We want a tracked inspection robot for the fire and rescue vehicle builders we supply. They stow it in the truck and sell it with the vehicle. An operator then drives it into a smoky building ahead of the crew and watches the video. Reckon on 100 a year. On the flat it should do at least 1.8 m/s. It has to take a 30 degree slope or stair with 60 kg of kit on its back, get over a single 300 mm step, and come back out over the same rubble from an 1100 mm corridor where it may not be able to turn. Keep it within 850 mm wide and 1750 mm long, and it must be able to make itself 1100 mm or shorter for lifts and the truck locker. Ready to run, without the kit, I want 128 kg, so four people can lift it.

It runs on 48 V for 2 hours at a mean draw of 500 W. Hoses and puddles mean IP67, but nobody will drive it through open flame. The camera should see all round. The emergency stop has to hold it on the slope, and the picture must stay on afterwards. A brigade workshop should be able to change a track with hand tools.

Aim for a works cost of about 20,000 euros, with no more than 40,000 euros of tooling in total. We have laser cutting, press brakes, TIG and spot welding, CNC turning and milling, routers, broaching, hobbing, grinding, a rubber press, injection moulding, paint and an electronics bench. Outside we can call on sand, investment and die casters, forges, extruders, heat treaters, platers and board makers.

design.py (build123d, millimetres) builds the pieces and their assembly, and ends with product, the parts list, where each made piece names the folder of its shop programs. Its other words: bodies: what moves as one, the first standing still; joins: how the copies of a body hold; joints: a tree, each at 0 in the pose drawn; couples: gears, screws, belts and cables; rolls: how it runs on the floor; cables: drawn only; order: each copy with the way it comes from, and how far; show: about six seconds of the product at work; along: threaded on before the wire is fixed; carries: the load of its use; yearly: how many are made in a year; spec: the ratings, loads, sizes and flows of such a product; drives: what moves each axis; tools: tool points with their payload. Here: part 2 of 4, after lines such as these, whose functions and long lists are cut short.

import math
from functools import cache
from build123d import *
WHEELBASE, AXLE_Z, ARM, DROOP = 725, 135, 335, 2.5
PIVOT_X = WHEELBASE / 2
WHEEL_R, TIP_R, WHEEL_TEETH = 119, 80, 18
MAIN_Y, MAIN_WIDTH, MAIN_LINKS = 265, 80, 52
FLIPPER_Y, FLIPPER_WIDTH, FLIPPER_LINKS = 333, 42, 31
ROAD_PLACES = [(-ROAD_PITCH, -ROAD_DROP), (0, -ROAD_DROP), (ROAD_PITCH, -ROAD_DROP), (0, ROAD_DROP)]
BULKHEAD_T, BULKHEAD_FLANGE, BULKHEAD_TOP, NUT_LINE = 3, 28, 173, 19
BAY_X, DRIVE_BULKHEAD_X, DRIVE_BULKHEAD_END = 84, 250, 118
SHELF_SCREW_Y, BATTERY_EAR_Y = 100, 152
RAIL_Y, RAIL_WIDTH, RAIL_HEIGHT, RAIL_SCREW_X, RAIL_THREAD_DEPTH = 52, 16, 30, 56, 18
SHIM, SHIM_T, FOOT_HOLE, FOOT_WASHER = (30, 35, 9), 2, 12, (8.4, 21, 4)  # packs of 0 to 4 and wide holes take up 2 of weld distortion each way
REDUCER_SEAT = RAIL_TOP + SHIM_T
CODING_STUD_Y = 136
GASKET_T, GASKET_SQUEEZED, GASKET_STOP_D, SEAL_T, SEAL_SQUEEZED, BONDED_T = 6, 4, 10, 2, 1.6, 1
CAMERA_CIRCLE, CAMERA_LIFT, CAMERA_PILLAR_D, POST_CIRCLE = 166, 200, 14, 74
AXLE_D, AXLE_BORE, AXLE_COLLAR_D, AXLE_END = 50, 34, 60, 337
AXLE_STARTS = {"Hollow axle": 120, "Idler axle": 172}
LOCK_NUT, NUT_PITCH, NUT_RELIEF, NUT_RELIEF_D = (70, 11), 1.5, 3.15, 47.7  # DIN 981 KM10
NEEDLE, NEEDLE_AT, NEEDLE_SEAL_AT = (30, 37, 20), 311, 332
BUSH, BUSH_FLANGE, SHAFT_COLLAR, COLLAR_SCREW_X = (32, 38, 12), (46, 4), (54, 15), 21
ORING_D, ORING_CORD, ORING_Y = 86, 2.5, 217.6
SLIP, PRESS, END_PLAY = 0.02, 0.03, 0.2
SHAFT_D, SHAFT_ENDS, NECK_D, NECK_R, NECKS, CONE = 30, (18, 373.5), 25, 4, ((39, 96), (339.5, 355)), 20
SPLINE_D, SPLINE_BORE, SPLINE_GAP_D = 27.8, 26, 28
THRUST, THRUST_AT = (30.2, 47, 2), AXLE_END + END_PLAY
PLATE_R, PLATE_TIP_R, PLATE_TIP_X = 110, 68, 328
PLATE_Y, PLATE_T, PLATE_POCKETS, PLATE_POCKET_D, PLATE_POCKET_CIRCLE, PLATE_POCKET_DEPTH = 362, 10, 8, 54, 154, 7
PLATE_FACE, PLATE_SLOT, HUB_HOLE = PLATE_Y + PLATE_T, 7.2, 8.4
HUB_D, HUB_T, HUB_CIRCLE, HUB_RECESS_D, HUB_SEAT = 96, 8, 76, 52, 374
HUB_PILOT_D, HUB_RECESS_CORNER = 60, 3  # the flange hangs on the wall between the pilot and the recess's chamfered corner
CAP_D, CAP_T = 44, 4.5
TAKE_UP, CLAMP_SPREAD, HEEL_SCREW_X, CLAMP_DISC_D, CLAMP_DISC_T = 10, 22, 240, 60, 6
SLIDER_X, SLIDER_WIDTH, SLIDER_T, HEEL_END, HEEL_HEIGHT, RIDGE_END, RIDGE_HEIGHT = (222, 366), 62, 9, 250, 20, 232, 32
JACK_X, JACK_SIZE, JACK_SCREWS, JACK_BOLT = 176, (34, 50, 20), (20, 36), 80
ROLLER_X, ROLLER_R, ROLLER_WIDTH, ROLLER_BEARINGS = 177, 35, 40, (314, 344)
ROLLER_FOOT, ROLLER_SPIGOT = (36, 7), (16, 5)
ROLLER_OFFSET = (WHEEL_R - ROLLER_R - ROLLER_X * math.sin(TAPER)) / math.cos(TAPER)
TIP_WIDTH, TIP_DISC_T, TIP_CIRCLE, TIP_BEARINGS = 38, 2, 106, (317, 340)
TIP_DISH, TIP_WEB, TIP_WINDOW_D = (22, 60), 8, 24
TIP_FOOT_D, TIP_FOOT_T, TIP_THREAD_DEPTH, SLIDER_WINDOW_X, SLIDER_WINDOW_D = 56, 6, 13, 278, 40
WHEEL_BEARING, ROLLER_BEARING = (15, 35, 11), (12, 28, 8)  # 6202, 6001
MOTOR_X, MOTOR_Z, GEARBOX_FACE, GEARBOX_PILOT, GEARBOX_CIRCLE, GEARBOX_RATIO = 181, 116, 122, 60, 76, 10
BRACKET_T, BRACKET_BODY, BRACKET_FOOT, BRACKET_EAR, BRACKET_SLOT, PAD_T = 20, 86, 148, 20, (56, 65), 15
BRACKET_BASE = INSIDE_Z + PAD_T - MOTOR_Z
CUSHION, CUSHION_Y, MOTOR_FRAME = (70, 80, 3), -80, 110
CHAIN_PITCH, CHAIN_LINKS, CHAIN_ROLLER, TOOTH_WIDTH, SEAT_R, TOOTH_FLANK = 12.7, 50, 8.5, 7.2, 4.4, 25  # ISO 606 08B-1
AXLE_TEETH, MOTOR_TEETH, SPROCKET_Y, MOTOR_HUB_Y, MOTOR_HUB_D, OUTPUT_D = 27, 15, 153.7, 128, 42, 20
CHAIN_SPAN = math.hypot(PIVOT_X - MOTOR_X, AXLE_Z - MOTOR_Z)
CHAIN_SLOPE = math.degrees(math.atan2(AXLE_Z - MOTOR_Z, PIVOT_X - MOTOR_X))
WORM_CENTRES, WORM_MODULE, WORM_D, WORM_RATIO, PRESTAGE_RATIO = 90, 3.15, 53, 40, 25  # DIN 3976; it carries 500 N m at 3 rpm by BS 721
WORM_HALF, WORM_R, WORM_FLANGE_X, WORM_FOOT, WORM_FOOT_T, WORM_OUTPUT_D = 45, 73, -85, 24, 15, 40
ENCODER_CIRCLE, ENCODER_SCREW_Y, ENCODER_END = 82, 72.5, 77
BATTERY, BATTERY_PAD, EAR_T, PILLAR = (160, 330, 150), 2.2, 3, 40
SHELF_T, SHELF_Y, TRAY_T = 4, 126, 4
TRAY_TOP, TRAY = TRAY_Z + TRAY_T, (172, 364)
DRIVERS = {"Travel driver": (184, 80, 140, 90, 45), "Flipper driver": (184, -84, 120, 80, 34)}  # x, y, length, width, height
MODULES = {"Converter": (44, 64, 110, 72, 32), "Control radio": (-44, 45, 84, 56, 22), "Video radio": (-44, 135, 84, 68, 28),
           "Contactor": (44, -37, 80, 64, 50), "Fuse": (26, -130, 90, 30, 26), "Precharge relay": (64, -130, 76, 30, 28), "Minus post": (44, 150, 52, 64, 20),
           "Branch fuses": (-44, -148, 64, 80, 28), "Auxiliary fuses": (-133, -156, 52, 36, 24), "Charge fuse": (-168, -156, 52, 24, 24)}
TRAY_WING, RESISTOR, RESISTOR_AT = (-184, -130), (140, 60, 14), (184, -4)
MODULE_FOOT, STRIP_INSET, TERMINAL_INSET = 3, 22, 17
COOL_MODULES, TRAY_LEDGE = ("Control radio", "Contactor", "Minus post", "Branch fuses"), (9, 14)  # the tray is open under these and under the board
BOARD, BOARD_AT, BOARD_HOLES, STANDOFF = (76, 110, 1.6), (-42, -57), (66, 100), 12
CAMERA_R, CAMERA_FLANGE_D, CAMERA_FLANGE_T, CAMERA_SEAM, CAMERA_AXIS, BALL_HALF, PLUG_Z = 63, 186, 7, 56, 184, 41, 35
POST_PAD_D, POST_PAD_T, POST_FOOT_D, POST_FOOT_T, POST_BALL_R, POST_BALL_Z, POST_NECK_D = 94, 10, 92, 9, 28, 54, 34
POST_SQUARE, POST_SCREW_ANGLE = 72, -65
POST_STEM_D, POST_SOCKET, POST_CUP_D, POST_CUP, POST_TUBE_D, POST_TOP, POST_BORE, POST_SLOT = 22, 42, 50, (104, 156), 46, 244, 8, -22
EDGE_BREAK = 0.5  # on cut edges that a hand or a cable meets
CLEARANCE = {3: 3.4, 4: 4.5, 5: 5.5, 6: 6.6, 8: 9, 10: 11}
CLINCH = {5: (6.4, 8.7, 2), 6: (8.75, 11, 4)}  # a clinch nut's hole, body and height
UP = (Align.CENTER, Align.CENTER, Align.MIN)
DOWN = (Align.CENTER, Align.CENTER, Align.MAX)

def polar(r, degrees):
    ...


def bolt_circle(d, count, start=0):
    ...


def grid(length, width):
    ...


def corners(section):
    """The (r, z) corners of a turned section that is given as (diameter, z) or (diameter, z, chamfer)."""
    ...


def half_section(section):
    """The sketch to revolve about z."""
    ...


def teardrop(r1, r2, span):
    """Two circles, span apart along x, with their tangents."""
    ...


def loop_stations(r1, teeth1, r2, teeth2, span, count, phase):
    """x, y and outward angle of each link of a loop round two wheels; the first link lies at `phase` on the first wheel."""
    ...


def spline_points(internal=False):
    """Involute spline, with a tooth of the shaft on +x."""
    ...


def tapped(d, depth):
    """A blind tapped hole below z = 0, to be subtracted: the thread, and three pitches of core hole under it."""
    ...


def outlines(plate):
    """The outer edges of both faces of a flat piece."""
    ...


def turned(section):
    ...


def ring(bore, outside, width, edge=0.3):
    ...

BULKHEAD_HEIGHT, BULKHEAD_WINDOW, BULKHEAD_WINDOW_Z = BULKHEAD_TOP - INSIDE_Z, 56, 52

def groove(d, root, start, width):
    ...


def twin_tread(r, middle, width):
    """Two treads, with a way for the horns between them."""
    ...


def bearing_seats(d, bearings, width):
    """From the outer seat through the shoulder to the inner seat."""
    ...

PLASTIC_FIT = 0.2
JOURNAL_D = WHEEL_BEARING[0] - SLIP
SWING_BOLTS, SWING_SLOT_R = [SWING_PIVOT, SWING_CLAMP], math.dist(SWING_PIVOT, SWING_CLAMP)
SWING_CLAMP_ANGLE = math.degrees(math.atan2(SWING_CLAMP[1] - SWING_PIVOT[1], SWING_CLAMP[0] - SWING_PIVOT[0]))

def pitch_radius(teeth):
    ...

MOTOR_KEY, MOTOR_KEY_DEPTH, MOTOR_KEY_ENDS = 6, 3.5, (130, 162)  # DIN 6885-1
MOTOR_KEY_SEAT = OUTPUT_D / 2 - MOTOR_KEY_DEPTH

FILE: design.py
def bracket_sketch():
    ear = BRACKET_BASE + BRACKET_EAR
    half = [(BRACKET_FOOT / 2, BRACKET_BASE), (BRACKET_FOOT / 2, ear), (BRACKET_BODY / 2, ear), (BRACKET_BODY / 2, BRACKET_BODY / 2)]
    with BuildSketch() as sketch:
        Polygon(*half, *[(-x, z) for x, z in half[::-1]], align=None)
        fillet(sketch.vertices().group_by(Axis.Y)[-1], 12)
        fillet(sketch.vertices().filter_by(lambda v: abs(v.Y - ear) < 0.01 and abs(v.X) < BRACKET_SLOT[0]), 4.5)
    return sketch.sketch


BRACKET_SINK = 7


def make_motor_bracket():
    """Slots in its ears let the gearmotor slide to tension the chain."""
    with BuildPart() as bracket:
        extrude(bracket_sketch(), BRACKET_T)
        Hole((GEARBOX_PILOT + SLIP) / 2)
        with Locations((0, 0, BRACKET_T)), PolarLocations(GEARBOX_CIRCLE / 2, 4, 45):
            CounterBoreHole(CLEARANCE[6] / 2, 11 / 2, BRACKET_SINK)
        with BuildSketch(Plane.XZ.offset(-BRACKET_BASE - BRACKET_EAR)):
            with Locations((0, BRACKET_T / 2)), GridLocations(sum(BRACKET_SLOT), 0, 2, 1):
                SlotCenterToCenter(BRACKET_SLOT[1] - BRACKET_SLOT[0], CLEARANCE[8])
        extrude(amount=BRACKET_EAR, mode=Mode.SUBTRACT)
    return bracket.part


# ---------------------------------------------------------------- flippers

SPLINES = [(SHAFT_ENDS[0], NECKS[0][0] + NECK_R - 1), (NECKS[1][1] - NECK_R + 1, SHAFT_ENDS[1])]
SHAFT_THREAD_DEPTH, SHAFT_JOURNAL_D = 17, SHAFT_D - SLIP


def on_cone(d):
    """Where the hub's cone seat has this diameter."""
    return NECKS[1][0] + (SHAFT_JOURNAL_D - d) / 2 / math.tan(math.radians(CONE))


def shaft_section(stock=0, tips=SPLINE_D):
    """The shaft without its necks. The cone behind the outer spline leads the seal on, and seats the hub"""
    d = SHAFT_JOURNAL_D + 2 * stock
    return [(0, SHAFT_ENDS[0]), (tips, SHAFT_ENDS[0], 1.5), (tips, NECKS[0][0] + NECK_R), (d, NECKS[0][1] - NECK_R), (d, on_cone(d)),
            (tips, on_cone(tips)), (tips, SHAFT_ENDS[1], 1), (0, SHAFT_ENDS[1])]


def make_flipper_shaft():
    """Necks with round ends let the hob run out behind both splines."""
    top, floor = NECK_D / 2 + 2 * NECK_R, NECK_D / 2
    with BuildPart() as shaft:
        revolve(half_section(shaft_section()), Axis.Z)
        with BuildSketch(Plane.XZ) as necks:
            Polygon((top, NECKS[0][0]), (top, NECKS[0][1]), (floor, NECKS[0][1]), (floor, NECKS[0][0]), align=None)
            Polygon((top, on_cone(2 * top)), (top, NECKS[1][1]), (floor, NECKS[1][1]), (floor, on_cone(NECK_D)), align=None)
            fillet(necks.vertices().group_by(Axis.X)[0], NECK_R)
        revolve(axis=Axis.Z, mode=Mode.SUBTRACT)
        for start, end in SPLINES:
            with BuildSketch(Plane.XY.offset(start)):
                Circle(SHAFT_D)
                Polygon(*spline_points(), align=None, mode=Mode.SUBTRACT)
            extrude(amount=end - start, mode=Mode.SUBTRACT)
        with Locations((0, 0, SHAFT_ENDS[1])):
            add(tapped(10, SHAFT_THREAD_DEPTH), mode=Mode.SUBTRACT)
    return shaft.part


HUB_START, HUB_FACE, HUB_NOSE_D = THRUST_AT + THRUST[2], PLATE_FACE + HUB_T, 43
HUB_MOUTH_D = SHAFT_JOURNAL_D + 2 * (NECKS[1][0] - HUB_START) * math.tan(math.radians(CONE))
HUB_SECTION = [
    (HUB_MOUTH_D, HUB_START), (HUB_NOSE_D, HUB_START, 0.5), (HUB_NOSE_D, PLATE_Y + 4), (HUB_PILOT_D - 0.3, PLATE_Y + 4, 1), (HUB_PILOT_D - 0.3, PLATE_FACE),
    (HUB_D, PLATE_FACE, EDGE_BREAK), (HUB_D, HUB_FACE, 1.5), (HUB_RECESS_D, HUB_FACE, 0.5), (HUB_RECESS_D, HUB_SEAT, HUB_RECESS_CORNER),
    (SPLINE_BORE - 0.2, HUB_SEAT), (SPLINE_BORE - 0.2, on_cone(SPLINE_BORE - 0.2))]


def make_flipper_hub():
    with BuildPart() as hub:
        revolve(half_section(HUB_SECTION), Axis.Z)
        with BuildSketch():
            Polygon(*spline_points(internal=True), align=None)
        extrude(amount=HUB_FACE, mode=Mode.SUBTRACT)
        with Locations((0, 0, HUB_FACE)), PolarLocations(HUB_CIRCLE / 2, 6):
            Hole(8 / 2)
    return hub.part


CAP_SECTION = [(CLEARANCE[10], 0), (CAP_D, 0), (CAP_D, CAP_T, 1), (CLEARANCE[10], CAP_T)]


def make_hub_cap():
    with BuildPart() as cap:
        revolve(half_section(CAP_SECTION), Axis.Z)
    return cap.part


HEEL_SCREWS = [(HEEL_SCREW_X, y) for y in (-CLAMP_SPREAD, CLAMP_SPREAD)]
CLAMP_SCREWS = [(ARM, y) for y in (-CLAMP_SPREAD, CLAMP_SPREAD)]
JACK_HOLES = [(JACK_X + x, y) for x, y in grid(*JACK_SCREWS)]
ROLLERS = [(ROLLER_X, y) for y in (-ROLLER_OFFSET, ROLLER_OFFSET)]


def plate_sketch():
    with BuildSketch() as sketch:
        add(teardrop(PLATE_R, PLATE_TIP_R, PLATE_TIP_X))
        Circle(HUB_PILOT_D / 2, mode=Mode.SUBTRACT)
        with Locations(*ROLLERS):
            Circle(CLEARANCE[8] / 2, mode=Mode.SUBTRACT)
        with Locations(*HEEL_SCREWS, *CLAMP_SCREWS):
            SlotCenterToCenter(2 * TAKE_UP, PLATE_SLOT, mode=Mode.SUBTRACT)
        with Locations((ARM, 0)):
            SlotCenterToCenter(2 * TAKE_UP, CLEARANCE[8], mode=Mode.SUBTRACT)
    return sketch.sketch


PLATE_POCKET_ANGLES = [360 * k / PLATE_POCKETS for k in range(1, PLATE_POCKETS)]


def make_flipper_plate():
    """Its inner face is at z = 0, with seats for the rollers' axles, and pockets round the pivot, where it carries little."""
    with BuildPart() as plate:
        extrude(plate_sketch(), PLATE_T)
        chamfer(outlines(plate), EDGE_BREAK)
        with PolarLocations(HUB_CIRCLE / 2, 6):
            Hole(HUB_HOLE / 2)
        with Locations(*JACK_HOLES):
            Hole(5 / 2)
        with Locations(*ROLLERS):
            Cylinder(ROLLER_SPIGOT[0] / 2, ROLLER_SPIGOT[1], align=UP, mode=Mode.SUBTRACT)
        with Locations(*[polar(PLATE_POCKET_CIRCLE / 2, angle) for angle in PLATE_POCKET_ANGLES]):
            Cylinder(PLATE_POCKET_D / 2, PLATE_POCKET_DEPTH, align=UP, mode=Mode.SUBTRACT)
        chamfer(plate.edges(Select.LAST).filter_by(GeomType.CIRCLE).group_by()[0], EDGE_BREAK)
    return plate.part


def slider_sketch():
    with BuildSketch() as sketch:
        with Locations((sum(SLIDER_X) / 2, 0)):
            RectangleRounded(SLIDER_X[1] - SLIDER_X[0], SLIDER_WIDTH, 4)
    return sketch.sketch


SLIDER_STEPS = [(RIDGE_END, HEEL_HEIGHT), (HEEL_END, SLIDER_T)]


def make_tension_slider():
    """It lies on the inside of the plate and carries the tip axle's foot in a recess; the jack screw bears on its heel."""
    with BuildPart() as slider:
        extrude(slider_sketch(), RIDGE_HEIGHT)
        for x, z in SLIDER_STEPS:
            with Locations((x, 0, z)):
                Box(ARM, SLIDER_WIDTH, RIDGE_HEIGHT, align=(Align.MIN, Align.CENTER, Align.MIN), mode=Mode.SUBTRACT)
        with Locations((ARM, 0, SLIDER_T)):
            CounterBoreHole(CLEARANCE[8] / 2, TIP_FOOT_D / 2, TIP_FOOT_T)
        for spots, d in ((CLAMP_SCREWS, CLEARANCE[6]), (HEEL_SCREWS, 6), ([(SLIDER_WINDOW_X, 0)], SLIDER_WINDOW_D)):
            with Locations(*spots):
                Hole(d / 2)
    return slider.part


def make_jack_block():
    with BuildPart() as block:
        Box(*JACK_SIZE, align=UP)
        with GridLocations(*JACK_SCREWS, 2, 2):
            Hole(CLEARANCE[5] / 2)
        with Locations(Pos(0, 0, JACK_SIZE[2] / 2) * Rot(0, 90, 0)):
            Hole(8 / 2)
    return block.part


def make_clamp_disc():
    with BuildPart() as disc:
        Cylinder(CLAMP_DISC_D / 2, CLAMP_DISC_T, align=UP)
        Hole(CLEARANCE[8] / 2)
        with GridLocations(0, 2 * CLAMP_SPREAD, 1, 2):
            Hole(CLEARANCE[6] / 2)
    return disc.part


SMALL_GROOVE = 1.1  # DIN 471
SLIDER_FACE = PLATE_Y - SLIDER_T
TIP_GROOVE, ROLLER_GROOVE = (bearings[0] - SMALL_GROOVE - 0.1 for bearings in (TIP_BEARINGS, ROLLER_BEARINGS))
TIP_AXLE_END = SLIDER_FACE + TIP_FOOT_T
TIP_AXLE_SECTION = [
    (0, TIP_GROOVE - 1.5), (JOURNAL_D, TIP_GROOVE - 1.5, 0.4), *groove(JOURNAL_D, 14.3, TIP_GROOVE, SMALL_GROOVE), (JOURNAL_D, TIP_BEARINGS[1] + WHEEL_BEARING[2]),
    (21, TIP_BEARINGS[1] + WHEEL_BEARING[2]), (21, SLIDER_FACE), (TIP_FOOT_D - 0.1, SLIDER_FACE, 0.5), (TIP_FOOT_D - 0.1, TIP_AXLE_END, 0.5), (0, TIP_AXLE_END)]


def make_tip_axle():
    """The clamp disc's three screws, an M8 between two M6, all draw its wide foot down on slider and plate"""
    with BuildPart() as axle:
        revolve(half_section(TIP_AXLE_SECTION), Axis.Z)
        with Locations((0, 0, TIP_AXLE_END)):
            add(tapped(8, TIP_THREAD_DEPTH), mode=Mode.SUBTRACT)
            with GridLocations(0, 2 * CLAMP_SPREAD, 1, 2):
                Hole(6 / 2)
    return axle.part


TIP_FACES, TIP_SEAT = (FLIPPER_Y - TIP_WIDTH / 2, FLIPPER_Y + TIP_WIDTH / 2), WHEEL_BEARING[1] - SLIP
TIP_WHEEL_SECTION = [(TIP_SEAT, TIP_FACES[0], 0.5), *twin_tread(TIP_R, FLIPPER_Y, TIP_WIDTH), (TIP_SEAT, TIP_FACES[1], 0.5), *bearing_seats(TIP_SEAT, TIP_BEARINGS, WHEEL_BEARING[2])]


def make_tip_wheel():
    with BuildPart() as wheel:
        revolve(half_section(TIP_WHEEL_SECTION), Axis.Z)
        with BuildSketch(Plane.XY.offset(TIP_FACES[0] + TIP_WEB)):
            Circle(TIP_DISH[1])
            Circle(TIP_DISH[0], mode=Mode.SUBTRACT)
        extrude(amount=TIP_WIDTH, mode=Mode.SUBTRACT)
        with Locations((0, 0, TIP_FACES[0] + TIP_WEB)), PolarLocations(TIP_CIRCLE / 2, 6):
            Hole(5 / 2)
        with Locations((0, 0, TIP_FACES[0] + TIP_WEB)), PolarLocations(sum(TIP_DISH) / 2, 6, 30):
            Hole(TIP_WINDOW_D / 2)
    return wheel.part


def make_tip_disc():
    with BuildPart() as disc:
        Cylinder(TIP_R - 1, TIP_DISC_T, align=UP)
        Hole(18 / 2)
        with PolarLocations(TIP_CIRCLE / 2, 6):
            Hole(CLEARANCE[5] / 2)
    return disc.part


ROLLER_FACES, ROLLER_SEAT = (FLIPPER_Y - ROLLER_WIDTH / 2, FLIPPER_Y + ROLLER_WIDTH / 2), ROLLER_BEARING[1] - PLASTIC_FIT
ROLLER_SECTION = [(ROLLER_SEAT, ROLLER_FACES[0], 0.5), *twin_tread(ROLLER_R, FLIPPER_Y, ROLLER_WIDTH), (ROLLER_SEAT, ROLLER_FACES[1], 0.5),
                  *bearing_seats(ROLLER_SEAT, ROLLER_BEARINGS, ROLLER_BEARING[2])]


def make_flipper_roller():
    with BuildPart() as roller:
        revolve(half_section(ROLLER_SECTION), Axis.Z)
    return roller.part


ROLLER_JOURNAL_D, ROLLER_THREAD_DEPTH, ROLLER_AXLE_END = ROLLER_BEARING[0] - SLIP, 12.5, PLATE_Y + ROLLER_SPIGOT[1] - 0.5
ROLLER_AXLE_SECTION = [
    (0, ROLLER_GROOVE - 2), (ROLLER_JOURNAL_D, ROLLER_GROOVE - 2, 0.5), *groove(ROLLER_JOURNAL_D, 11.5, ROLLER_GROOVE, SMALL_GROOVE),
    (ROLLER_JOURNAL_D, ROLLER_BEARINGS[1] + ROLLER_BEARING[2]), (16, ROLLER_BEARINGS[1] + ROLLER_BEARING[2]), (16, PLATE_Y - ROLLER_FOOT[1]),
    (ROLLER_FOOT[0], PLATE_Y - ROLLER_FOOT[1], 2), (ROLLER_FOOT[0], PLATE_Y, 0.5), (ROLLER_SPIGOT[0] - 0.05, PLATE_Y), (ROLLER_SPIGOT[0] - 0.05, ROLLER_AXLE_END, 0.6),
    (0, ROLLER_AXLE_END)]


def make_roller_axle():
    """Its spigot takes the shear, and its wide foot the moment"""
    with BuildPart() as axle:
        revolve(half_section(ROLLER_AXLE_SECTION), Axis.Z)
        with Locations((0, 0, ROLLER_AXLE_END)):
            add(tapped(8, ROLLER_THREAD_DEPTH), mode=Mode.SUBTRACT)
    return axle.part


# ---------------------------------------------------------------- shelves, tray and board

SHELF_SCREWS = [(x + NUT_LINE, y) for x in (BAY_X, DRIVE_BULKHEAD_X) for y in (-SHELF_SCREW_Y, SHELF_SCREW_Y)]
DRIVER_SCREWS = [(x + dx, y + dy) for x, y, length, width, _ in DRIVERS.values() for dx, dy in grid(length - 10, width - 30)]
DRIVER_SCREWS += [(RESISTOR_AT[0] + end * (RESISTOR[0] / 2 - 5), RESISTOR_AT[1]) for end in (-1, 1)]
PILLARS = grid(2 * (BAY_X + NUT_LINE), 2 * BATTERY_EAR_Y)
MODULE_SCREWS = [(x, y + way * (length / 2 - 5)) for x, y, length, _, _ in MODULES.values() for way in (-1, 1)]
BOARD_SCREWS = [(BOARD_AT[0] + x, BOARD_AT[1] + y) for x, y in grid(*BOARD_HOLES)]


def shelf_sketch():
    start, end = BAY_X + 2 * BULKHEAD_T, DRIVE_BULKHEAD_X + BULKHEAD_FLANGE
    with BuildSketch() as sketch:
        with Locations(((start + end) / 2, 0)):
            RectangleRounded(end - start, 2 * SHELF_Y, 8)
        with Locations(*SHELF_SCREWS):
            Circle(6.5 / 2, mode=Mode.SUBTRACT)
    return sketch.sketch


def make_driver_shelf():
    with BuildPart() as shelf:
        extrude(shelf_sketch(), SHELF_T)
        with Locations(*DRIVER_SCREWS):
            Hole(4 / 2)
    return shelf.part


def tray_sketch():
    with BuildSketch() as sketch:
        RectangleRounded(*TRAY, 8)
        with GridLocations(0, 2 * BATTERY_EAR_Y, 1, 2):
            SlotCenterToCenter(2 * (BAY_X + NUT_LINE), 22)
        with Locations((TRAY_WING[0], -TRAY[1] / 2)):
            RectangleRounded(-TRAY_WING[0], TRAY[1] / 2 + TRAY_WING[1], 8, align=(Align.MIN, Align.MIN))
        with Locations(*PILLARS):
            Circle(6 / 2, mode=Mode.SUBTRACT)
        for x, y, length, width in [MODULES[name][:4] for name in COOL_MODULES] + [(*BOARD_AT, BOARD[1], BOARD[0])]:
            with Locations((x, y)):
                RectangleRounded(width - 2 * TRAY_LEDGE[0], length - 2 * TRAY_LEDGE[1], 8, mode=Mode.SUBTRACT)
    return sketch.sketch


def make_electronics_tray():
    with BuildPart() as tray:
        extrude(tray_sketch(), TRAY_T)
        with Locations(*MODULE_SCREWS):
            Hole(4 / 2)
        with Locations(*BOARD_SCREWS):
            Hole(4.2 / 2)
    return tray.part


def make_battery_pad():
    with BuildPart() as pad:
        with BuildSketch():
            RectangleRounded(BATTERY[0] - 10, BATTERY[1] - 10, 10)
        extrude(amount=3)
    return pad.part


def make_controller_board():
    with BuildPart() as board:
        Box(*BOARD, align=UP)
        with GridLocations(*BOARD_HOLES, 2, 2):
            Hole(3.2 / 2)
    return board.part


# ---------------------------------------------------------------- camera pillars and aerial post

def make_camera_pillar():
    """Four of them lift the camera, so that it looks out over the aerial post"""
    with BuildPart() as pillar:
        revolve(half_section([(0, 0), (CAMERA_PILLAR_D, 0, 0.5), (CAMERA_PILLAR_D, CAMERA_LIFT, 0.5), (0, CAMERA_LIFT)]), Axis.Z)
        with Locations(Pos(0, 0, CAMERA_LIFT), Rot(180, 0, 0)):
            add(tapped(6, 15), mode=Mode.SUBTRACT)
    return pillar.part


def post_pad_sketch():
    """The slot lets the aerial's lead out toward its gland."""
    with BuildSketch() as sketch:
        Circle(POST_PAD_D / 2)
        SlotCenterPoint(polar(POST_PAD_D / 2, POST_SLOT), (0, 0), 12, mode=Mode.SUBTRACT)
    return sketch.sketch


def make_post_pad():
    with BuildPart() as pad:
        extrude(post_pad_sketch(), POST_PAD_T)
        with PolarLocations(POST_CIRCLE / 2, 4):
            Hole(CLEARANCE[5] / 2)
    return pad.part


POST_MOUTH, POST_COVE, POST_THROAT, POST_FOOT_BORE = POST_BALL_Z + 24, 9, 4, 12
POST_FOOT_SECTION = [(POST_FOOT_BORE, 0), (POST_FOOT_D, 0), (POST_FOOT_D, POST_FOOT_T, 3), (POST_NECK_D, POST_FOOT_T), (POST_NECK_D, POST_BALL_Z), (POST_STEM_D + 4, POST_MOUTH),
                     (POST_STEM_D, POST_MOUTH), (POST_STEM_D, POST_SOCKET), (POST_FOOT_BORE, POST_SOCKET)]


def make_post_foot():
    """A square flange with a screw in each corner. The ball is a socket for the stem, with a set screw in its side; it doesn't fold"""
    with BuildPart() as foot:
        with BuildSketch(Plane.XZ) as half:
            Polygon(*corners(POST_FOOT_SECTION), align=None)
            with Locations((0, POST_BALL_Z)):
                Circle(POST_BALL_R)
            Polygon((POST_FOOT_BORE / 2, 0), (POST_FOOT_D, 0), (POST_FOOT_D, POST_MOUTH), *corners(POST_FOOT_SECTION)[-3:], align=None, mode=Mode.INTERSECT)
            cove, throat = half.vertices().filter_by(lambda v: abs(v.X - POST_NECK_D / 2) < 0.01).sort_by(Axis.Y)
            fillet(cove, POST_COVE)
            fillet(half.vertices().sort_by_distance(throat)[0], POST_THROAT)
        revolve(axis=Axis.Z)
        Box(POST_SQUARE, POST_SQUARE, POST_MOUTH, rotation=(0, 0, 45), align=UP, mode=Mode.INTERSECT)
        with PolarLocations(POST_CIRCLE / 2, 4):
            Hole(CLEARANCE[5] / 2)
        with Locations(Rot(0, 0, POST_SCREW_ANGLE) * Pos(POST_BALL_R, 0, POST_BALL_Z) * Rot(0, 90, 0)):
            Hole(6 / 2, POST_BALL_R)
    return foot.part


POST_WALL, POST_LAP, AERIAL_D = 3, 12, 14
POST_SPIGOT_D = POST_TUBE_D - 2 * POST_WALL
POST_STEM_SECTION = [
    (POST_BORE, POST_SOCKET), (POST_STEM_D - 0.1, POST_SOCKET, 1), (POST_STEM_D - 0.1, POST_CUP[0] - 4), (40, POST_CUP[0] + 2), (POST_CUP_D, POST_CUP[1] - 8),
    (POST_CUP_D, POST_CUP[1], 1.5), (POST_SPIGOT_D - 0.2, POST_CUP[1]), (POST_SPIGOT_D - 0.2, POST_CUP[1] + POST_LAP, 1), (AERIAL_D + 0.25, POST_CUP[1] + POST_LAP),
    (AERIAL_D + 0.25, POST_CUP[0] + 10), (POST_BORE, POST_CUP[0] + 10)]
POST_TUBE_SECTION = [(POST_SPIGOT_D, POST_CUP[1]), (POST_TUBE_D, POST_CUP[1]), (POST_TUBE_D, POST_TOP, 1.5), (0, POST_TOP), (0, POST_TOP - POST_WALL), (POST_SPIGOT_D, POST_TOP - POST_WALL)]


def make_post_stem():
    with BuildPart() as stem:
        revolve(half_section(POST_STEM_SECTION), Axis.Z)
    return stem.part


def make_post_tube():
    with BuildPart() as tube:
        revolve(half_section(POST_TUBE_SECTION), Axis.Z)
    return tube.part


# ---------------------------------------------------------------- standard parts

KEY_SIZE = {3: 2.5, 4: 3, 5: 4, 6: 5, 8: 6}
HEXAGON = {5: 8, 6: 10, 8: 13, 10: 16, 12: 18, 16: 24, 20: 30, 22: 30}


def hexagon(across):
    with BuildSketch() as sketch:
        RegularPolygon(across / 2, 6, major_radius=False)
    return sketch.sketch


def socket_screw(d, length, head, key):
    with BuildPart() as screw:
        revolve(half_section([(0, -length), (d, -length, d / 10), *head, (0, head[-1][1])]), Axis.Z)
        extrude(Pos(0, 0, head[-1][1]) * hexagon(key), -d / 2, mode=Mode.SUBTRACT)
    return screw.part


def make_cap_screw(d, length):
    head = {3: 5.5, 4: 7, 5: 8.5, 6: 10, 8: 13}[d]
    return socket_screw(d, length, [(d, 0), (head, 0), (head, d, d / 12)], KEY_SIZE[d])


def make_button_screw(d, length):
    head, high = {4: 7.6, 5: 9.5, 6: 10.5, 8: 14}[d], 0.55 * d
    return socket_screw(d, length, [(d, 0), (head, 0), (head, 0.15 * high), (0.85 * head, 0.55 * high), (0.48 * head, high)], {4: 2.5, 5: 3, 6: 4, 8: 5}[d])


def make_set_screw(d, length):
    return socket_screw(d, length, [(d, 0)], d / 2)


def make_hex_bolt(d, length):
    with BuildPart() as bolt:
        revolve(half_section([(0, -length), (d, -length, 0.6), (d, 0), (0, 0)]), Axis.Z)
        extrude(hexagon(HEXAGON[d]), {8: 5.3, 10: 6.4}[d])
    return bolt.part


def make_carriage_bolt(d, length):
    head, high = 2 * d + 4, d / 2
    with BuildPart() as bolt:
        revolve(half_section([(0, -length), (d, -length, 0.8), (d, 0), (head, 0), (head, 0.8), (0.75 * head, 0.64 * high), (0.38 * head, 0.94 * high), (0, high)]), Axis.Z)
        Box(d + 0.2, d + 0.2, high + 1, align=DOWN)
    return bolt.part


def make_lock_nut():
    """It bears on z = 0."""
    outside, width = LOCK_NUT
    with BuildPart() as nut:
        revolve(half_section([(AXLE_D, 0), (outside - 9, 0), (outside, 2.6), (outside, width, 0.5), (AXLE_D, width)]), Axis.Z)
        with PolarLocations(outside / 2, 4, 45):
            Box(5, 6, width, align=UP, mode=Mode.SUBTRACT)
    return nut.part


def make_pin(d, length):
    return turned([(0, 0), (d, 0, 0.6), (d, length, 0.6), (0, length)])


def make_stud(d, length):
    return turned([(0, 0), (d, 0), (d, length, 0.6), (0, length)])


def make_nut(d, height, collar=0):
    with BuildPart() as nut:
        extrude(hexagon(HEXAGON[d]), height)
        if collar:
            Cylinder(0.46 * HEXAGON[d], height + collar, align=UP)
        Hole(d / 2)
    return nut.part


def make_washer(d):
    return ring(*{6: (6.4, 12, 1.6), 8: (8.4, 16, 1.6), 10: (10.5, 20, 2)}[d], edge=0.1)


def make_clinch_nut(d):
    hole, body, high = CLINCH[d]
    return turned([(d, -0.9), (hole, -0.9), (hole, 0), (body, 0), (body, high), (d, high)])


def make_shim_pack():
    """Its slot opens toward -y, so that leaves go in and come out while the screw stays."""
    width, length, slot = SHIM
    with BuildPart() as pack:
        with BuildSketch():
            RectangleRounded(width, length, 2)
            SlotCenterPoint((0, -length / 2), (0, 0), slot, mode=Mode.SUBTRACT)
        extrude(amount=SHIM_T)
    return pack.part


def make_standoff():
    return turned([(3, 0), (4.2, 0), (4.2, STANDOFF), (3, STANDOFF)])


def make_pillar():
    with BuildPart() as pillar:
        extrude(hexagon(10), PILLAR)
        Cylinder(5 / 2, 8, align=DOWN)
        with Locations((0, 0, PILLAR)):
            Hole(5 / 2, 12)
    return pillar.part


def make_inner_ring(bore, outside, width):
    return ring(bore, bore + 0.32 * (outside - bore), width)


def make_outer_ring(bore, outside, width):
    """With the balls and the two rubber seals, which lie a little under its faces."""
    lip, seal, sunk = bore + 0.32 * (outside - bore) + 0.5, outside - 0.27 * (outside - bore), 0.5
    return turned([(lip, sunk), (seal, sunk), (seal, 0), (outside, 0, 0.3), (outside, width, 0.3), (seal, width), (seal, width - sunk), (lip, width - sunk)])


def make_guide_bush():
    """It leads the half shaft to its spline, and then stands clear of it; its flange takes the flipper's outward pull."""
    (bore, outside, length), (flange, thickness) = BUSH, BUSH_FLANGE
    return turned([(bore, -thickness, 0.5), (flange, -thickness, 0.5), (flange, 0), (outside, 0), (outside, length, 0.6), (bore, length, 1.2)])


COLLAR_GAP, COLLAR_SEAT = 1, 8


def collar_half(side):
    """Its screws lie along y."""
    with BuildPart() as half:
        add(ring(SHAFT_JOURNAL_D, *SHAFT_COLLAR, edge=0.5))
        split(bisect_by=Plane.XZ.offset(-side * COLLAR_GAP / 2), keep=Keep.BOTTOM if side > 0 else Keep.TOP)
    return half.part


def make_collar_base():
    with BuildPart() as base:
        add(collar_half(-1))
        with Locations(Pos(0, 0, SHAFT_COLLAR[1] / 2) * Rot(-90, 0, 0)), GridLocations(2 * COLLAR_SCREW_X, 0, 2, 1):
            Hole(6 / 2)
    return base.part


def make_collar_cap():
    with BuildPart() as cap:
        add(collar_half(1))
        with Locations(Pos(0, SHAFT_COLLAR[0] / 2, SHAFT_COLLAR[1] / 2) * Rot(-90, 0, 0)), GridLocations(2 * COLLAR_SCREW_X, 0, 2, 1):
            CounterBoreHole(CLEARANCE[6] / 2, 10.5 / 2, SHAFT_COLLAR[0] / 2 - COLLAR_SEAT)
    return cap.part


def make_needle_bearing():
    return ring(NEEDLE[0] + 0.03, *NEEDLE[1:], edge=0.6)


def make_lip_seal(shaft, outside, width):
    """Its lips are drawn into the shaft that they press on."""
    lip, web = shaft - 0.4, shaft + 2
    return turned([(web, 0), (outside, 0, 0.4), (outside, width, 0.4), (web, width), (lip, 0.8 * width), (web, 0.55 * width), (lip, 0.25 * width)])


def make_o_ring():
    with BuildPart() as o_ring:
        Torus((ORING_D + ORING_CORD) / 2, ORING_CORD / 2)
    return o_ring.part


def make_seal_washer(d, outside):
    """It lies under a panel part, and is drawn into both faces by its squeeze."""
    low, high = -(SEAL_T + SEAL_SQUEEZED) / 2, (SEAL_T - SEAL_SQUEEZED) / 2
    return turned([(d, low), (outside, low), (outside, high), (d, high)])


def make_bonded_seal(d):
    """A steel ring that the screw bears on, with a rubber lip in its bore."""
    return ring(d + 0.7, d + 5, BONDED_T, edge=0.1)


def make_circlip(root, outside, thickness):
    with BuildPart() as clip:
        with BuildSketch():
            Circle(outside / 2)
            Circle(root / 2, mode=Mode.SUBTRACT)
            Rectangle(outside, root / 10, align=(Align.MIN, Align.CENTER), mode=Mode.SUBTRACT)
        extrude(amount=thickness)
    return clip.part


def make_key(width, height, ends):
    """It lies along z, and stands on the keyway's floor at x = 0."""
    with BuildPart() as key:
        with BuildSketch(Plane.YZ):
            with Locations((0, sum(ends) / 2)):
                SlotOverall(ends[1] - ends[0], width, rotation=90)
        extrude(amount=height)
    return key.part


def make_gland():
    """It comes with an O-ring in its shoulder and a rubber insert that grips the cable."""
    with BuildPart() as gland:
        revolve(half_section([(0, -8), (12, -8), (12, 5.5), (16.8, 5.5), (16.8, 16), (15.9, 18), (12, 22), (0, 22)]), Axis.Z)
        extrude(hexagon(15), 3.5)
        Hole(7 / 2)
    return gland.part

CHAIN_STATIONS = loop_stations(pitch_radius(AXLE_TEETH), AXLE_TEETH, pitch_radius(MOTOR_TEETH), MOTOR_TEETH, CHAIN_SPAN, CHAIN_LINKS,
                               180 + CHAIN_SLOPE)
MOTOR_PHASE = max(CHAIN_STATIONS)[2]


def make_chain():
    rollers = [Vector(x, y) for x, y, _ in CHAIN_STATIONS]
    links = [Location((a + b) / 2, math.degrees(math.atan2((b - a).Y, (b - a).X))) for a, b in zip(rollers, rollers[1:] + rollers[:1])]
    with BuildPart() as chain:
        with BuildSketch(Plane.XY.offset(4), Plane.XY.offset(-7.2)):
            with Locations(*rollers):
                Circle(5.8)
            with Locations(*links):
                Rectangle(CHAIN_PITCH, 8)
        extrude(amount=3.2)
        with Locations(*rollers):
            Cylinder(CHAIN_ROLLER / 2, 8)
    return chain.part


# ---------------------------------------------------------------- bought drives, drawn without their teeth

def motor_frame(size, corner):
    with BuildSketch() as sketch:
        Rectangle(size, size)
        chamfer(sketch.vertices(), corner)
    return sketch.sketch


TRAVEL_TAIL, TRAVEL_BRAKE, TRAVEL_FLANGE, TRAVEL_PLUG = -185, -125, 17, (0, 60, -158)
OUTPUT_END = MOTOR_HUB_Y + 36  # DIN 748, short


def make_travel_motor():
    with BuildPart() as motor:
        extrude(Pos(0, 0, TRAVEL_BRAKE) * motor_frame(MOTOR_FRAME, 14), TRAVEL_FLANGE - TRAVEL_BRAKE)
        revolve(half_section([(0, TRAVEL_TAIL), (96, TRAVEL_TAIL, 3), (96, TRAVEL_BRAKE), (0, TRAVEL_BRAKE)]), Axis.Z)
        with Locations(TRAVEL_PLUG):
            Box(40, 20, 28, align=(Align.CENTER, Align.MAX, Align.CENTER))
        revolve(half_section([(0, -172), (19.1, -172), (19.1, -146), (80, -146), (80, -136), (19.1, -136), (19.1, -100), (61.6, -100), (61.6, -5),
                              (19.1, -5), (19.1, TRAVEL_FLANGE), (0, TRAVEL_FLANGE)]), Axis.Z, mode=Mode.SUBTRACT)
    return motor.part


def make_travel_rotor():
    """Brake disc, magnet core, coupling and sun pinion."""
    return turned([(0, -170), (19, -170), (19, -145.7), (76, -145.7), (76, -136.3), (19, -136.3), (19, -95), (60, -95), (60, -10), (19, -10), (19, 20),
                   (38, 20), (38, 42), (15, 42), (15, 84), (0, 84)])


def make_travel_gearbox():
    with BuildPart() as case:
        extrude(Pos(0, 0, TRAVEL_FLANGE) * motor_frame(MOTOR_FRAME, 14), 25)
        revolve(half_section([(0, 42), (90, 42), (90, GEARBOX_FACE, 1), (GEARBOX_PILOT, GEARBOX_FACE), (GEARBOX_PILOT, GEARBOX_FACE + 5, 0.5), (0, GEARBOX_FACE + 5)]), Axis.Z)
        revolve(half_section([(0, TRAVEL_FLANGE), (42, TRAVEL_FLANGE), (42, 61.7), (70, 61.7), (70, 100), (30.06, 100), (30.06, GEARBOX_FACE + 5), (0, GEARBOX_FACE + 5)]),
                Axis.Z, mode=Mode.SUBTRACT)
        with Locations((0, 0, GEARBOX_FACE)), PolarLocations(GEARBOX_CIRCLE / 2, 4, 45):
            Hole(6 / 2, 15)
    return case.part


def make_travel_output():
    """Planet carrier and keyed shaft."""
    with BuildPart() as output:
        revolve(half_section([(16, 62), (68, 62), (68, 99.7), (30, 99.7), (30, GEARBOX_FACE + 6), (OUTPUT_D - SLIP, GEARBOX_FACE + 6),
                              (OUTPUT_D - SLIP, OUTPUT_END, 0.5), (0, OUTPUT_END), (0, 85), (16, 85)]), Axis.Z)
        with Locations((MOTOR_KEY_SEAT, 0, 0)):
            add(make_key(MOTOR_KEY, MOTOR_KEY, MOTOR_KEY_ENDS), mode=Mode.SUBTRACT)
    return output.part


WORM_FEET = grid(2 * RAIL_SCREW_X, 2 * RAIL_Y)


def make_worm_case():
    """Its origin is on the flipper axis, which runs along y; it stands on four lugs."""
    worm_line = Plane.YZ.shift_origin((0, 0, WORM_CENTRES))
    with BuildPart() as case:
        Cylinder(WORM_R, 64, rotation=(90, 0, 0))
        Cylinder(ENCODER_CIRCLE / 2 + 5, 2 * WORM_HALF - 4, rotation=(90, 0, 0))
        with Locations(Pos(0, -WORM_HALF, 0) * Rot(-90, 0, 0)):
            Cylinder(ENCODER_CIRCLE / 2 + 4, 4, align=UP)
        with Locations((0, 0, REDUCER_SEAT - AXLE_Z)), GridLocations(2 * RAIL_SCREW_X, 0, 2, 1):
            Box(WORM_FOOT, 2 * RAIL_Y + WORM_FOOT, WORM_FOOT_T, align=UP)
        with BuildSketch(worm_line.offset(WORM_FLANGE_X)):
            Circle(28)
        extrude(amount=62 - WORM_FLANGE_X)
        extrude(worm_line.offset(WORM_FLANGE_X) * motor_frame(62, 6), 8)
        with Locations(worm_line.location):
            Cylinder(36, 62)
            Cylinder(31, 52, mode=Mode.SUBTRACT)
        Cylinder(WORM_R - 5, 54, rotation=(90, 0, 0), mode=Mode.SUBTRACT)
        Cylinder((WORM_OUTPUT_D + 0.06) / 2, 2 * WORM_HALF, rotation=(90, 0, 0), mode=Mode.SUBTRACT)
        with BuildSketch(worm_line.offset(WORM_FLANGE_X)):
            Circle(20.06 / 2)
        extrude(amount=56 - WORM_FLANGE_X, mode=Mode.SUBTRACT)
        with Locations(*[(x, y, REDUCER_SEAT - AXLE_Z + WORM_FOOT_T) for x, y in WORM_FEET]):
            Hole(FOOT_HOLE / 2, WORM_FOOT_T)
        with Locations(Pos(0, -WORM_HALF, 0) * Rot(90, 0, 0)), PolarLocations(ENCODER_CIRCLE / 2, 3, 30):
            Hole(4 / 2, 10)
    return case.part


def make_worm_wheel():
    """Bronze rim, slip clutch and splined hollow output of steel, with a lead-in at both mouths and a long end for the encoder."""
    half = [(WORM_OUTPUT_D, 26.7), (54, 26.7), (54, 8), (102, 8), (102, 17), (WORM_MODULE * WORM_RATIO, 17, 2)]
    mouth, lead, bore = SHAFT_D + 1, WORM_HALF - 4, SPLINE_BORE - 0.2
    with BuildPart() as wheel:
        revolve(half_section([(bore, lead), (mouth, WORM_HALF), (WORM_OUTPUT_D, WORM_HALF), *half, *[(row[0], -row[1], *row[2:]) for row in half[::-1]],
                              (WORM_OUTPUT_D, -ENCODER_END, 0.5), (mouth, -ENCODER_END, 1.5), (mouth, -WORM_HALF), (bore, -lead)]), Axis.Z)
        with BuildSketch():
            Polygon(*spline_points(internal=True), align=None)
        extrude(amount=WORM_HALF, both=True, mode=Mode.SUBTRACT)
    return wheel.part


PRESTAGE, FLIPPER_TAIL, FLIPPER_PLUG = (-WORM_FLANGE_X, 147), 272, (0, 42, 245)  # along the worm, from the flipper axis


def make_worm_shaft():
    """The worm, with the carrier of the planetary stage on its end."""
    return turned([(0, -55), (20, -55), (20, -25.7), (WORM_D, -25.7), (WORM_D, 25.7), (20, 25.7), (20, 98), (44, 98), (44, 128), (9, 128), (9, 110), (0, 110)])


def make_flipper_gearbox():
    return turned([(20.06, PRESTAGE[0]), (60, PRESTAGE[0]), (60, PRESTAGE[1]), (26, PRESTAGE[1]), (26, 130), (46, 130), (46, 96), (20.06, 96)])


def make_flipper_motor():
    with BuildPart() as motor:
        extrude(Pos(0, 0, PRESTAGE[1]) * motor_frame(60, 7), FLIPPER_TAIL - PRESTAGE[1])
        with Locations(FLIPPER_PLUG):
            Box(28, 14, 34, align=(Align.CENTER, Align.MAX, Align.CENTER))
        revolve(half_section([(0, PRESTAGE[1]), (12.06, PRESTAGE[1]), (12.06, 158), (33, 158), (33, 222), (12.06, 222), (12.06, 236), (46, 236), (46, 243),
                              (12.06, 243), (12.06, 262), (0, 262)]), Axis.Z, mode=Mode.SUBTRACT)
    return motor.part


def make_flipper_rotor():
    return turned([(0, 111), (8, 111), (8, 132), (22, 132), (22, 145), (12, 145), (12, 161), (32, 161), (32, 219), (12, 219), (12, 236.3), (43, 236.3),
                   (43, 242.7), (12, 242.7), (12, 260), (0, 260)])


ENCODER_PLUG = (0, 47, 61)


def make_encoder():
    with BuildPart() as case:
        revolve(half_section([(46.1, WORM_HALF), (92, WORM_HALF), (92, WORM_HALF + 3), (70, WORM_HALF + 3), (70, 67, 1), (46.1, 67), (46.1, 58.3), (62, 58.3),
                              (62, 55.7), (46.1, 55.7)]), Axis.Z)
        with PolarLocations(ENCODER_CIRCLE / 2, 3, 30):
            Hole(CLEARANCE[4] / 2)
        with Locations(Pos(*ENCODER_PLUG) * Rot(90, 0, 0)):
            Cylinder(5, 14, align=UP)
    return case.part


def make_encoder_rotor():
    bore = WORM_OUTPUT_D + SLIP
    with BuildPart() as rotor:
        revolve(half_section([(bore, 50, 0.5), (46, 50), (46, 56), (60, 56), (60, 58), (46, 58), (46, 68), (50, 68), (50, ENCODER_END), (bore, ENCODER_END)]), Axis.Z)
        with Locations(Pos(0, 25, ENCODER_SCREW_Y) * Rot(-90, 0, 0)):
            Hole(4 / 2, 10)
    return rotor.part


# ---------------------------------------------------------------- bought electrics

TERMINAL_HIGH, BATTERY_POSTS, BATTERY_POST_X, BATTERY_POST_Y = 10, 120, 40, BATTERY[1] / 2 + 6


CODING_STUD = (BAY_X + NUT_LINE, CODING_STUD_Y)


def make_battery():
    """The pack stands on its pad, and four ears screw it to the bulkheads; only one ear has a hole for the coding stud"""
    with BuildPart() as pack:
        Box(*BATTERY, align=UP)
        fillet(pack.edges().filter_by(Axis.Z), 5)
        with BuildSketch(Plane.XY.offset(BULKHEAD_HEIGHT - BATTERY_PAD)):
            with GridLocations(0, BATTERY_EAR_Y + CODING_STUD_Y, 1, 2):
                RectangleRounded(2 * (BAY_X + BULKHEAD_FLANGE), BATTERY_EAR_Y - CODING_STUD_Y + 16, 6)
            with Locations(*PILLARS, CODING_STUD):
                Circle(6.5 / 2, mode=Mode.SUBTRACT)
        extrude(amount=EAR_T)
        with Locations(*[Pos(end * BATTERY_POST_X, 0, BATTERY_POSTS) * Rot(-90 * side, 0, 0) for end, side in ((1, -1), (1, 1), (-1, -1))]):
            Cylinder(9, BATTERY_POST_Y, align=UP)
    return pack.part


def make_braking_resistor():
    """A flat case on two feet"""
    length, width, height = RESISTOR
    with BuildPart() as resistor:
        Box(length, width, MODULE_FOOT, align=UP)
        with GridLocations(length - 10, 0, 2, 1):
            Hole(CLEARANCE[4] / 2)
        Box(length - 22, width, height, align=UP)
    return resistor.part


def make_driver(length, width, height):
    """A sealed case on a cooling plate, with a keyed plug strip at each end of its lid"""
    with BuildPart() as driver:
        Box(length, width, MODULE_FOOT, align=UP)
        with GridLocations(length - 10, width - 30, 2, 2):
            Hole(CLEARANCE[4] / 2)
        Box(length - 22, width, height, align=UP)
        with Locations((0, 0, height)), GridLocations(length - 2 * STRIP_INSET, 0, 2, 1):
            Box(14, width - 14, TERMINAL_HIGH, align=UP)
    return driver.part


def make_module(length, width, height):
    """A case on two feet, with a terminal at each end of its lid"""
    with BuildPart() as module:
        Box(width, length, MODULE_FOOT, align=UP)
        with GridLocations(0, length - 10, 1, 2):
            Hole(CLEARANCE[4] / 2)
        Box(width, length - 22, height, align=UP)
        with Locations((0, 0, height)), GridLocations(0, length - 2 * TERMINAL_INSET, 1, 2):
            Box(width - 4, 9, TERMINAL_HIGH, align=UP)
    return module.part


ISOLATOR_STUDS, ISOLATOR_DEPTH = 24, 46


def make_isolator():
    """z = 0 is the inside of the hull's end wall"""
    with BuildPart() as switch:
        revolve(half_section([(0, -36), (46, -36, 3), (46, 0), (20, 0), (20, 16), (12, 16), (12, 18), (0, 18)]), Axis.Z)
        with Locations((0, 0, 18)):
            Box(18, 6, 11, align=UP)
        with Locations((0, 0, -ISOLATOR_DEPTH)), GridLocations(0, ISOLATOR_STUDS, 1, 2):
            Cylinder(5, 10, align=UP)
    return switch.part


BACKS = {"stop": -45, "start": -30, "socket": -28, "gauge": -22, "whip": -14}  # where the leads leave


def make_vent():
    return turned([(5, -12), (12, -12), (12, 0), (17, 0), (17, 7, 1.5), (0, 7), (0, 4), (5, 4)])


def make_stop_switch():
    return turned([(0, BACKS["stop"]), (20, BACKS["stop"]), (20, -16), (22, -16), (22, 0), (30, 0), (30, 6, 1), (0, 6)])


def make_stop_button():
    return turned([(0, 6), (16, 6), (16, 11), (32, 11), (32, 17), (26, 21), (12, 23), (0, 23)])


def make_start_button():
    return turned([(0, BACKS["start"]), (14, BACKS["start"]), (14, -15), (16, -15), (16, 0), (20, 0), (20, 2.5, 1), (13, 2.5), (13, 3.5), (0, 3.5)])


def make_charge_socket():
    with BuildPart() as socket:
        revolve(half_section([(0, BACKS["socket"]), (17, BACKS["socket"]), (17, -18), (20, -18), (20, 0), (36, 0), (36, 3), (31, 3), (31, 15, 1.5), (0, 15)]), Axis.Z)
        with Locations((0, 0, 5)), PolarLocations(31 / 2, 10):
            Cylinder(1.5, 8, align=UP)
    return socket.part


def make_battery_gauge():
    with BuildPart() as gauge:
        Box(26, 46, 5, align=UP)
        fillet(gauge.edges().filter_by(Axis.Z), 3)
        Cylinder(20 / 2, -BACKS["gauge"], align=DOWN)
        with Locations((0, 0, 5)):
            Box(18, 36, 1, align=DOWN, mode=Mode.SUBTRACT)
    return gauge.part


def make_whip_mount():
    with BuildPart() as mount:
        revolve(half_section([(0, BACKS["whip"]), (12, BACKS["whip"]), (12, 0), (26, 0), (26, 5, 2), (15, 5), (15, 32, 1), (0, 32)]), Axis.Z)
        extrude(Pos(0, 0, 18) * hexagon(17), 10)
    return mount.part


def make_whip_spring():
    return turned([(0, 32), (12, 32), (12, 72), (15, 76), (15, 90, 2), (0, 90)])


def make_whip():
    with BuildPart() as whip:
        revolve(half_section([(0, 90), (9, 90), (9, 132, 2), (3, 132), (3, 244), (8, 244, 1.5), (8, 253, 1.5), (2, 253), (2, 400), (0, 400)]), Axis.Z)
        with Locations((0, 0, 226)):
            Torus(15, 1.2)
            Box(30, 1.6, 1.6)
    return whip.part


def make_aerial():
    return turned([(0, POST_CUP[0] + 10), (AERIAL_D, POST_CUP[0] + 10, 0.5), (AERIAL_D, POST_TOP - 10, 2), (0, POST_TOP - 10)])


# ---------------------------------------------------------------- bought pan-tilt camera

WINDOW_X, CAMERA_WINDOW_D, ARM_DUCT, SCOOP_SLOPE, BALL_SCREWS = 56, 48, 55, 30, (85, 24)  # the screws: degrees from the window, and to the side
BRIM_D, BRIM_Z, BRIM_SCREWS = 150, (15, 20), bolt_circle(138, 3, 45)
SOCKET_FLANGE, SOCKET_FACE, SOCKET_THREAD, SOCKET_END, COUPLING_END, PLUG_END = 26, 66, 18, 76, 92, 134


def make_camera_base():
    """Its brim stands clear above the foot plate, and the socket has a square flange."""
    with BuildPart() as base:
        revolve(half_section([(0, 0), (CAMERA_FLANGE_D, 0), (CAMERA_FLANGE_D, CAMERA_FLANGE_T, 1.5), (2 * CAMERA_R, CAMERA_FLANGE_T), (2 * CAMERA_R, BRIM_Z[0]),
                              (BRIM_D, BRIM_Z[0]), (BRIM_D, BRIM_Z[1], 1), (2 * CAMERA_R, BRIM_Z[1]),
                              (2 * CAMERA_R, CAMERA_SEAM, 0.5), (40.06, CAMERA_SEAM), (40.06, 46), (118, 46), (118, 4), (0, 4)]), Axis.Z)
        with PolarLocations(CAMERA_CIRCLE / 2, 4):
            Hole(CLEARANCE[6] / 2)
        with Locations(*BRIM_SCREWS):
            Hole(5 / 2)
        with Locations(Pos(0, 0, PLUG_Z) * Rot(0, 90, 0) * Pos(0, 0, SOCKET_FACE)):
            Box(SOCKET_FLANGE, SOCKET_FLANGE, 6, align=DOWN)
            Cylinder(SOCKET_THREAD / 2, SOCKET_END - SOCKET_FACE, align=UP)
    return base.part


def make_plug_coupling():
    with BuildPart() as coupling:
        revolve(half_section([(SOCKET_THREAD, SOCKET_FACE), (22, SOCKET_FACE, 0.5), (22, SOCKET_END + 4, 1), (18, SOCKET_END + 4), (18, COUPLING_END), (0, COUPLING_END),
                              (0, SOCKET_END + 1), (SOCKET_THREAD, SOCKET_END + 1)]), Axis.Z)
        with Locations((0, 0, SOCKET_FACE + 2)), PolarLocations(23 / 2, 12):
            Cylinder(1.2, SOCKET_END - SOCKET_FACE, align=UP, mode=Mode.SUBTRACT)
    return coupling.part


def make_camera_plug():
    return turned([(0, COUPLING_END), (21, COUPLING_END, 1.5), (21, 116), (10, PLUG_END), (0, PLUG_END)])


def make_camera_yoke():
    slot = BALL_HALF + 0.6
    with BuildPart() as yoke:
        with BuildSketch(Plane.XZ):
            with BuildLine():
                Polyline((0, CAMERA_AXIS + CAMERA_R), (0, 96), (58, 96), (58, 62), (12, 62), (12, 39), (32, 39), (32, 45.7), (20, 45.7), (20, CAMERA_SEAM + 0.4),
                         (CAMERA_R, CAMERA_SEAM + 0.4), (CAMERA_R, CAMERA_AXIS))
                RadiusArc((CAMERA_R, CAMERA_AXIS), (0, CAMERA_AXIS + CAMERA_R), -CAMERA_R)
            make_face()
        revolve(axis=Axis.Z)
        with BuildSketch(Plane.XZ):
            Polygon((-70, 162), (70, 162), (70, 260), (-70, 260), align=None)
        extrude(amount=slot, both=True, mode=Mode.SUBTRACT)
        with Locations(Pos(0, 0, CAMERA_AXIS) * Rot(0, 90 + SCOOP_SLOPE, 0)):
            Cylinder(BALL_HALF - 4, 2 * CAMERA_R, align=UP, mode=Mode.SUBTRACT)
        with Locations(Pos(0, 0, CAMERA_AXIS) * Rot(90, 0, 0)):
            add(ball_body(CAMERA_R + 0.8, slot), mode=Mode.SUBTRACT)
            Cylinder(16.06 / 2, 104, mode=Mode.SUBTRACT)
        with Locations((0, -ARM_DUCT, 90)):
            Cylinder(4, CAMERA_AXIS - 86, align=UP, mode=Mode.SUBTRACT)
        for side in (-1, 1):
            with Locations(*[Pos(x, side * CAMERA_R, CAMERA_AXIS + z) * Rot(-90 * side, 0, 0) for x, z in ((0, 36), (-35, 0), (35, 0), (-35, -48), (35, -48))]):
                Hole(3, 15)
    return yoke.part


def ball_body(r, half):
    """A sphere about z, flat on both sides."""
    edge = math.sqrt(r * r - half * half)
    with BuildPart() as ball:
        with BuildSketch(Plane.XZ):
            with BuildLine():
                Polyline((edge, half), (0, half), (0, -half), (edge, -half))
                ThreePointArc((edge, -half), (r, 0), (edge, half))
            make_face()
        revolve(axis=Axis.Z)
    return ball.part


def make_camera_ball():
    with BuildPart() as ball:
        add(ball_body(CAMERA_R, BALL_HALF))
        Cylinder(16 / 2, 102)
        Hole(8 / 2)
        add(ball_body(CAMERA_R - 7, BALL_HALF - 4), mode=Mode.SUBTRACT)
        with Locations(Rot(0, 90, 0)):
            Cylinder(CAMERA_WINDOW_D / 2, CAMERA_R, align=UP, mode=Mode.SUBTRACT)
        with Locations(*[Rot(0, 0, i * BALL_SCREWS[0]) * Rot(0, 90 + j * BALL_SCREWS[1], 0) * Pos(0, 0, CAMERA_R) for i in (-1, 1) for j in (-1, 1)]):
            Hole(5 / 2, 2)
    return ball.part


def make_camera_window():
    return turned([(0, WINDOW_X - 3), (CAMERA_WINDOW_D, WINDOW_X - 3), (CAMERA_WINDOW_D, WINDOW_X + 2), (0, WINDOW_X + 2)])


def make_zoom_block():
    with BuildPart() as block:
        Box(48, 52, 74)
        Cylinder(18, WINDOW_X - 3, align=UP)
    return block.part


def make_stepper():
    return turned([(0, 0), (36, 0), (36, 24, 1), (5, 24), (5, 35), (13, 35), (13, 41), (0, 41)])


def make_tilt_stepper():
    return turned([(0, 0), (34, 0), (34, 24, 1), (5, 24), (5, 35), (13, 35), (13, 41), (0, 41)])


def make_slip_ring():
    return turned([(0, 4), (36, 4), (36, 7), (22, 7), (22, 50), (0, 50)])


# ---------------------------------------------------------------- places

ENDS, SIDES = {"front": -1, "rear": 1}, {"left": -1, "right": 1}
CORNERS = [(end, side) for end in ENDS.values() for side in SIDES.values()]
DRIVEN, IDLE = (0, 3), (1, 2)  # the front motor turns the left track, the rear motor the right one
OVER = Rot(180, 0, 0)


def frame(origin, x, z):
    return Plane(origin, x_dir=x, z_dir=z).location


def arm(end):
    return Vector(end * polar(1, DROOP)[0], 0, -polar(1, DROOP)[1])


def at(places, z, spots=((0, 0),), turn=Location()):
    """A place for each spot, at height z, in each of the given frames."""
    return [place * Pos(x, y, z) * turn for place in places for x, y in spots]


def paired(places, heights):
    return [place * Pos(0, 0, z) for place in places for z in heights]


END = [Rot(0, 0, 180), Location()]
AXLE = [frame((e * PIVOT_X, 0, AXLE_Z), (e, 0, 0), (0, s, 0)) for e, s in CORNERS]
FLIPPER = [frame((e * PIVOT_X, 0, AXLE_Z), arm(e), (0, s, 0)) for e, s in CORNERS]
TIP, ROLLER = at(FLIPPER, 0, [(ARM, 0)]), at(FLIPPER, 0, ROLLERS)
SIDE = [frame((0, 0, AXLE_Z), (-s, 0, 0), (0, s, 0)) for s in SIDES.values()]
ROAD, LOWER_ROAD, TENSIONER = (at(SIDE, 0, spots) for spots in (ROAD_PLACES, ROAD_PLACES[:3], ROAD_PLACES[3:]))
MAIN_LOOP = [frame((-PIVOT_X, s * MAIN_Y, AXLE_Z), (1, 0, 0), (0, -1, 0)) for s in SIDES.values()]
FLIPPER_LOOP = [frame((e * PIVOT_X, s * FLIPPER_Y, AXLE_Z), arm(e), (0, -e, 0)) for e, s in CORNERS]
DRIVEN_AXLE, IDLE_AXLE = [AXLE[k] for k in DRIVEN], [AXLE[k] for k in IDLE]
AXLE_NAMES = ["Hollow axle" if k in DRIVEN else "Idler axle" for k in range(len(CORNERS))]
AXLE_MOUTH = [frame((e * PIVOT_X, s * AXLE_STARTS[name], AXLE_Z), (-s, 0, 0), (0, s, 0)) for (e, s), name in zip(CORNERS, AXLE_NAMES)]
COLLAR = at(AXLE_MOUTH, -BUSH_FLANGE[1] - END_PLAY - SHAFT_COLLAR[1])
SIDE_BACK = at(SIDE, 0, turn=Rot(0, 180, 0))
SWING_BOLT_PLACES = [side * Pos(*spot) * Rot(0, 0, turn) for side in SIDE_BACK for spot, turn in zip(SWING_BOLTS, (0, SWING_CLAMP_ANGLE))]
MOTOR = [end * frame((MOTOR_X, 0, MOTOR_Z), (-1, 0, 0), (0, 1, 0)) for end in END]
OUTPUT = at(MOTOR, 0, turn=Rot(0, 0, MOTOR_PHASE - CHAIN_SLOPE))
CHAIN = [end * frame((PIVOT_X, SPROCKET_Y + TOOTH_WIDTH / 2, AXLE_Z), (-1, 0, 0), (0, 1, 0)) * Rot(0, 0, -CHAIN_SLOPE) for end in END]
WORM = [end * frame((PIVOT_X, 0, AXLE_Z + WORM_CENTRES), (0, -1, 0), (-1, 0, 0)) for end in END]
FEET = [end * Pos(PIVOT_X + x, y) * Rot(0, 0, 0 if y > 0 else 180) for end in END for x, y in WORM_FEET]
ENCODER = [end * frame((PIVOT_X, 0, AXLE_Z), (1, 0, 0), (0, -1, 0)) for end in END]
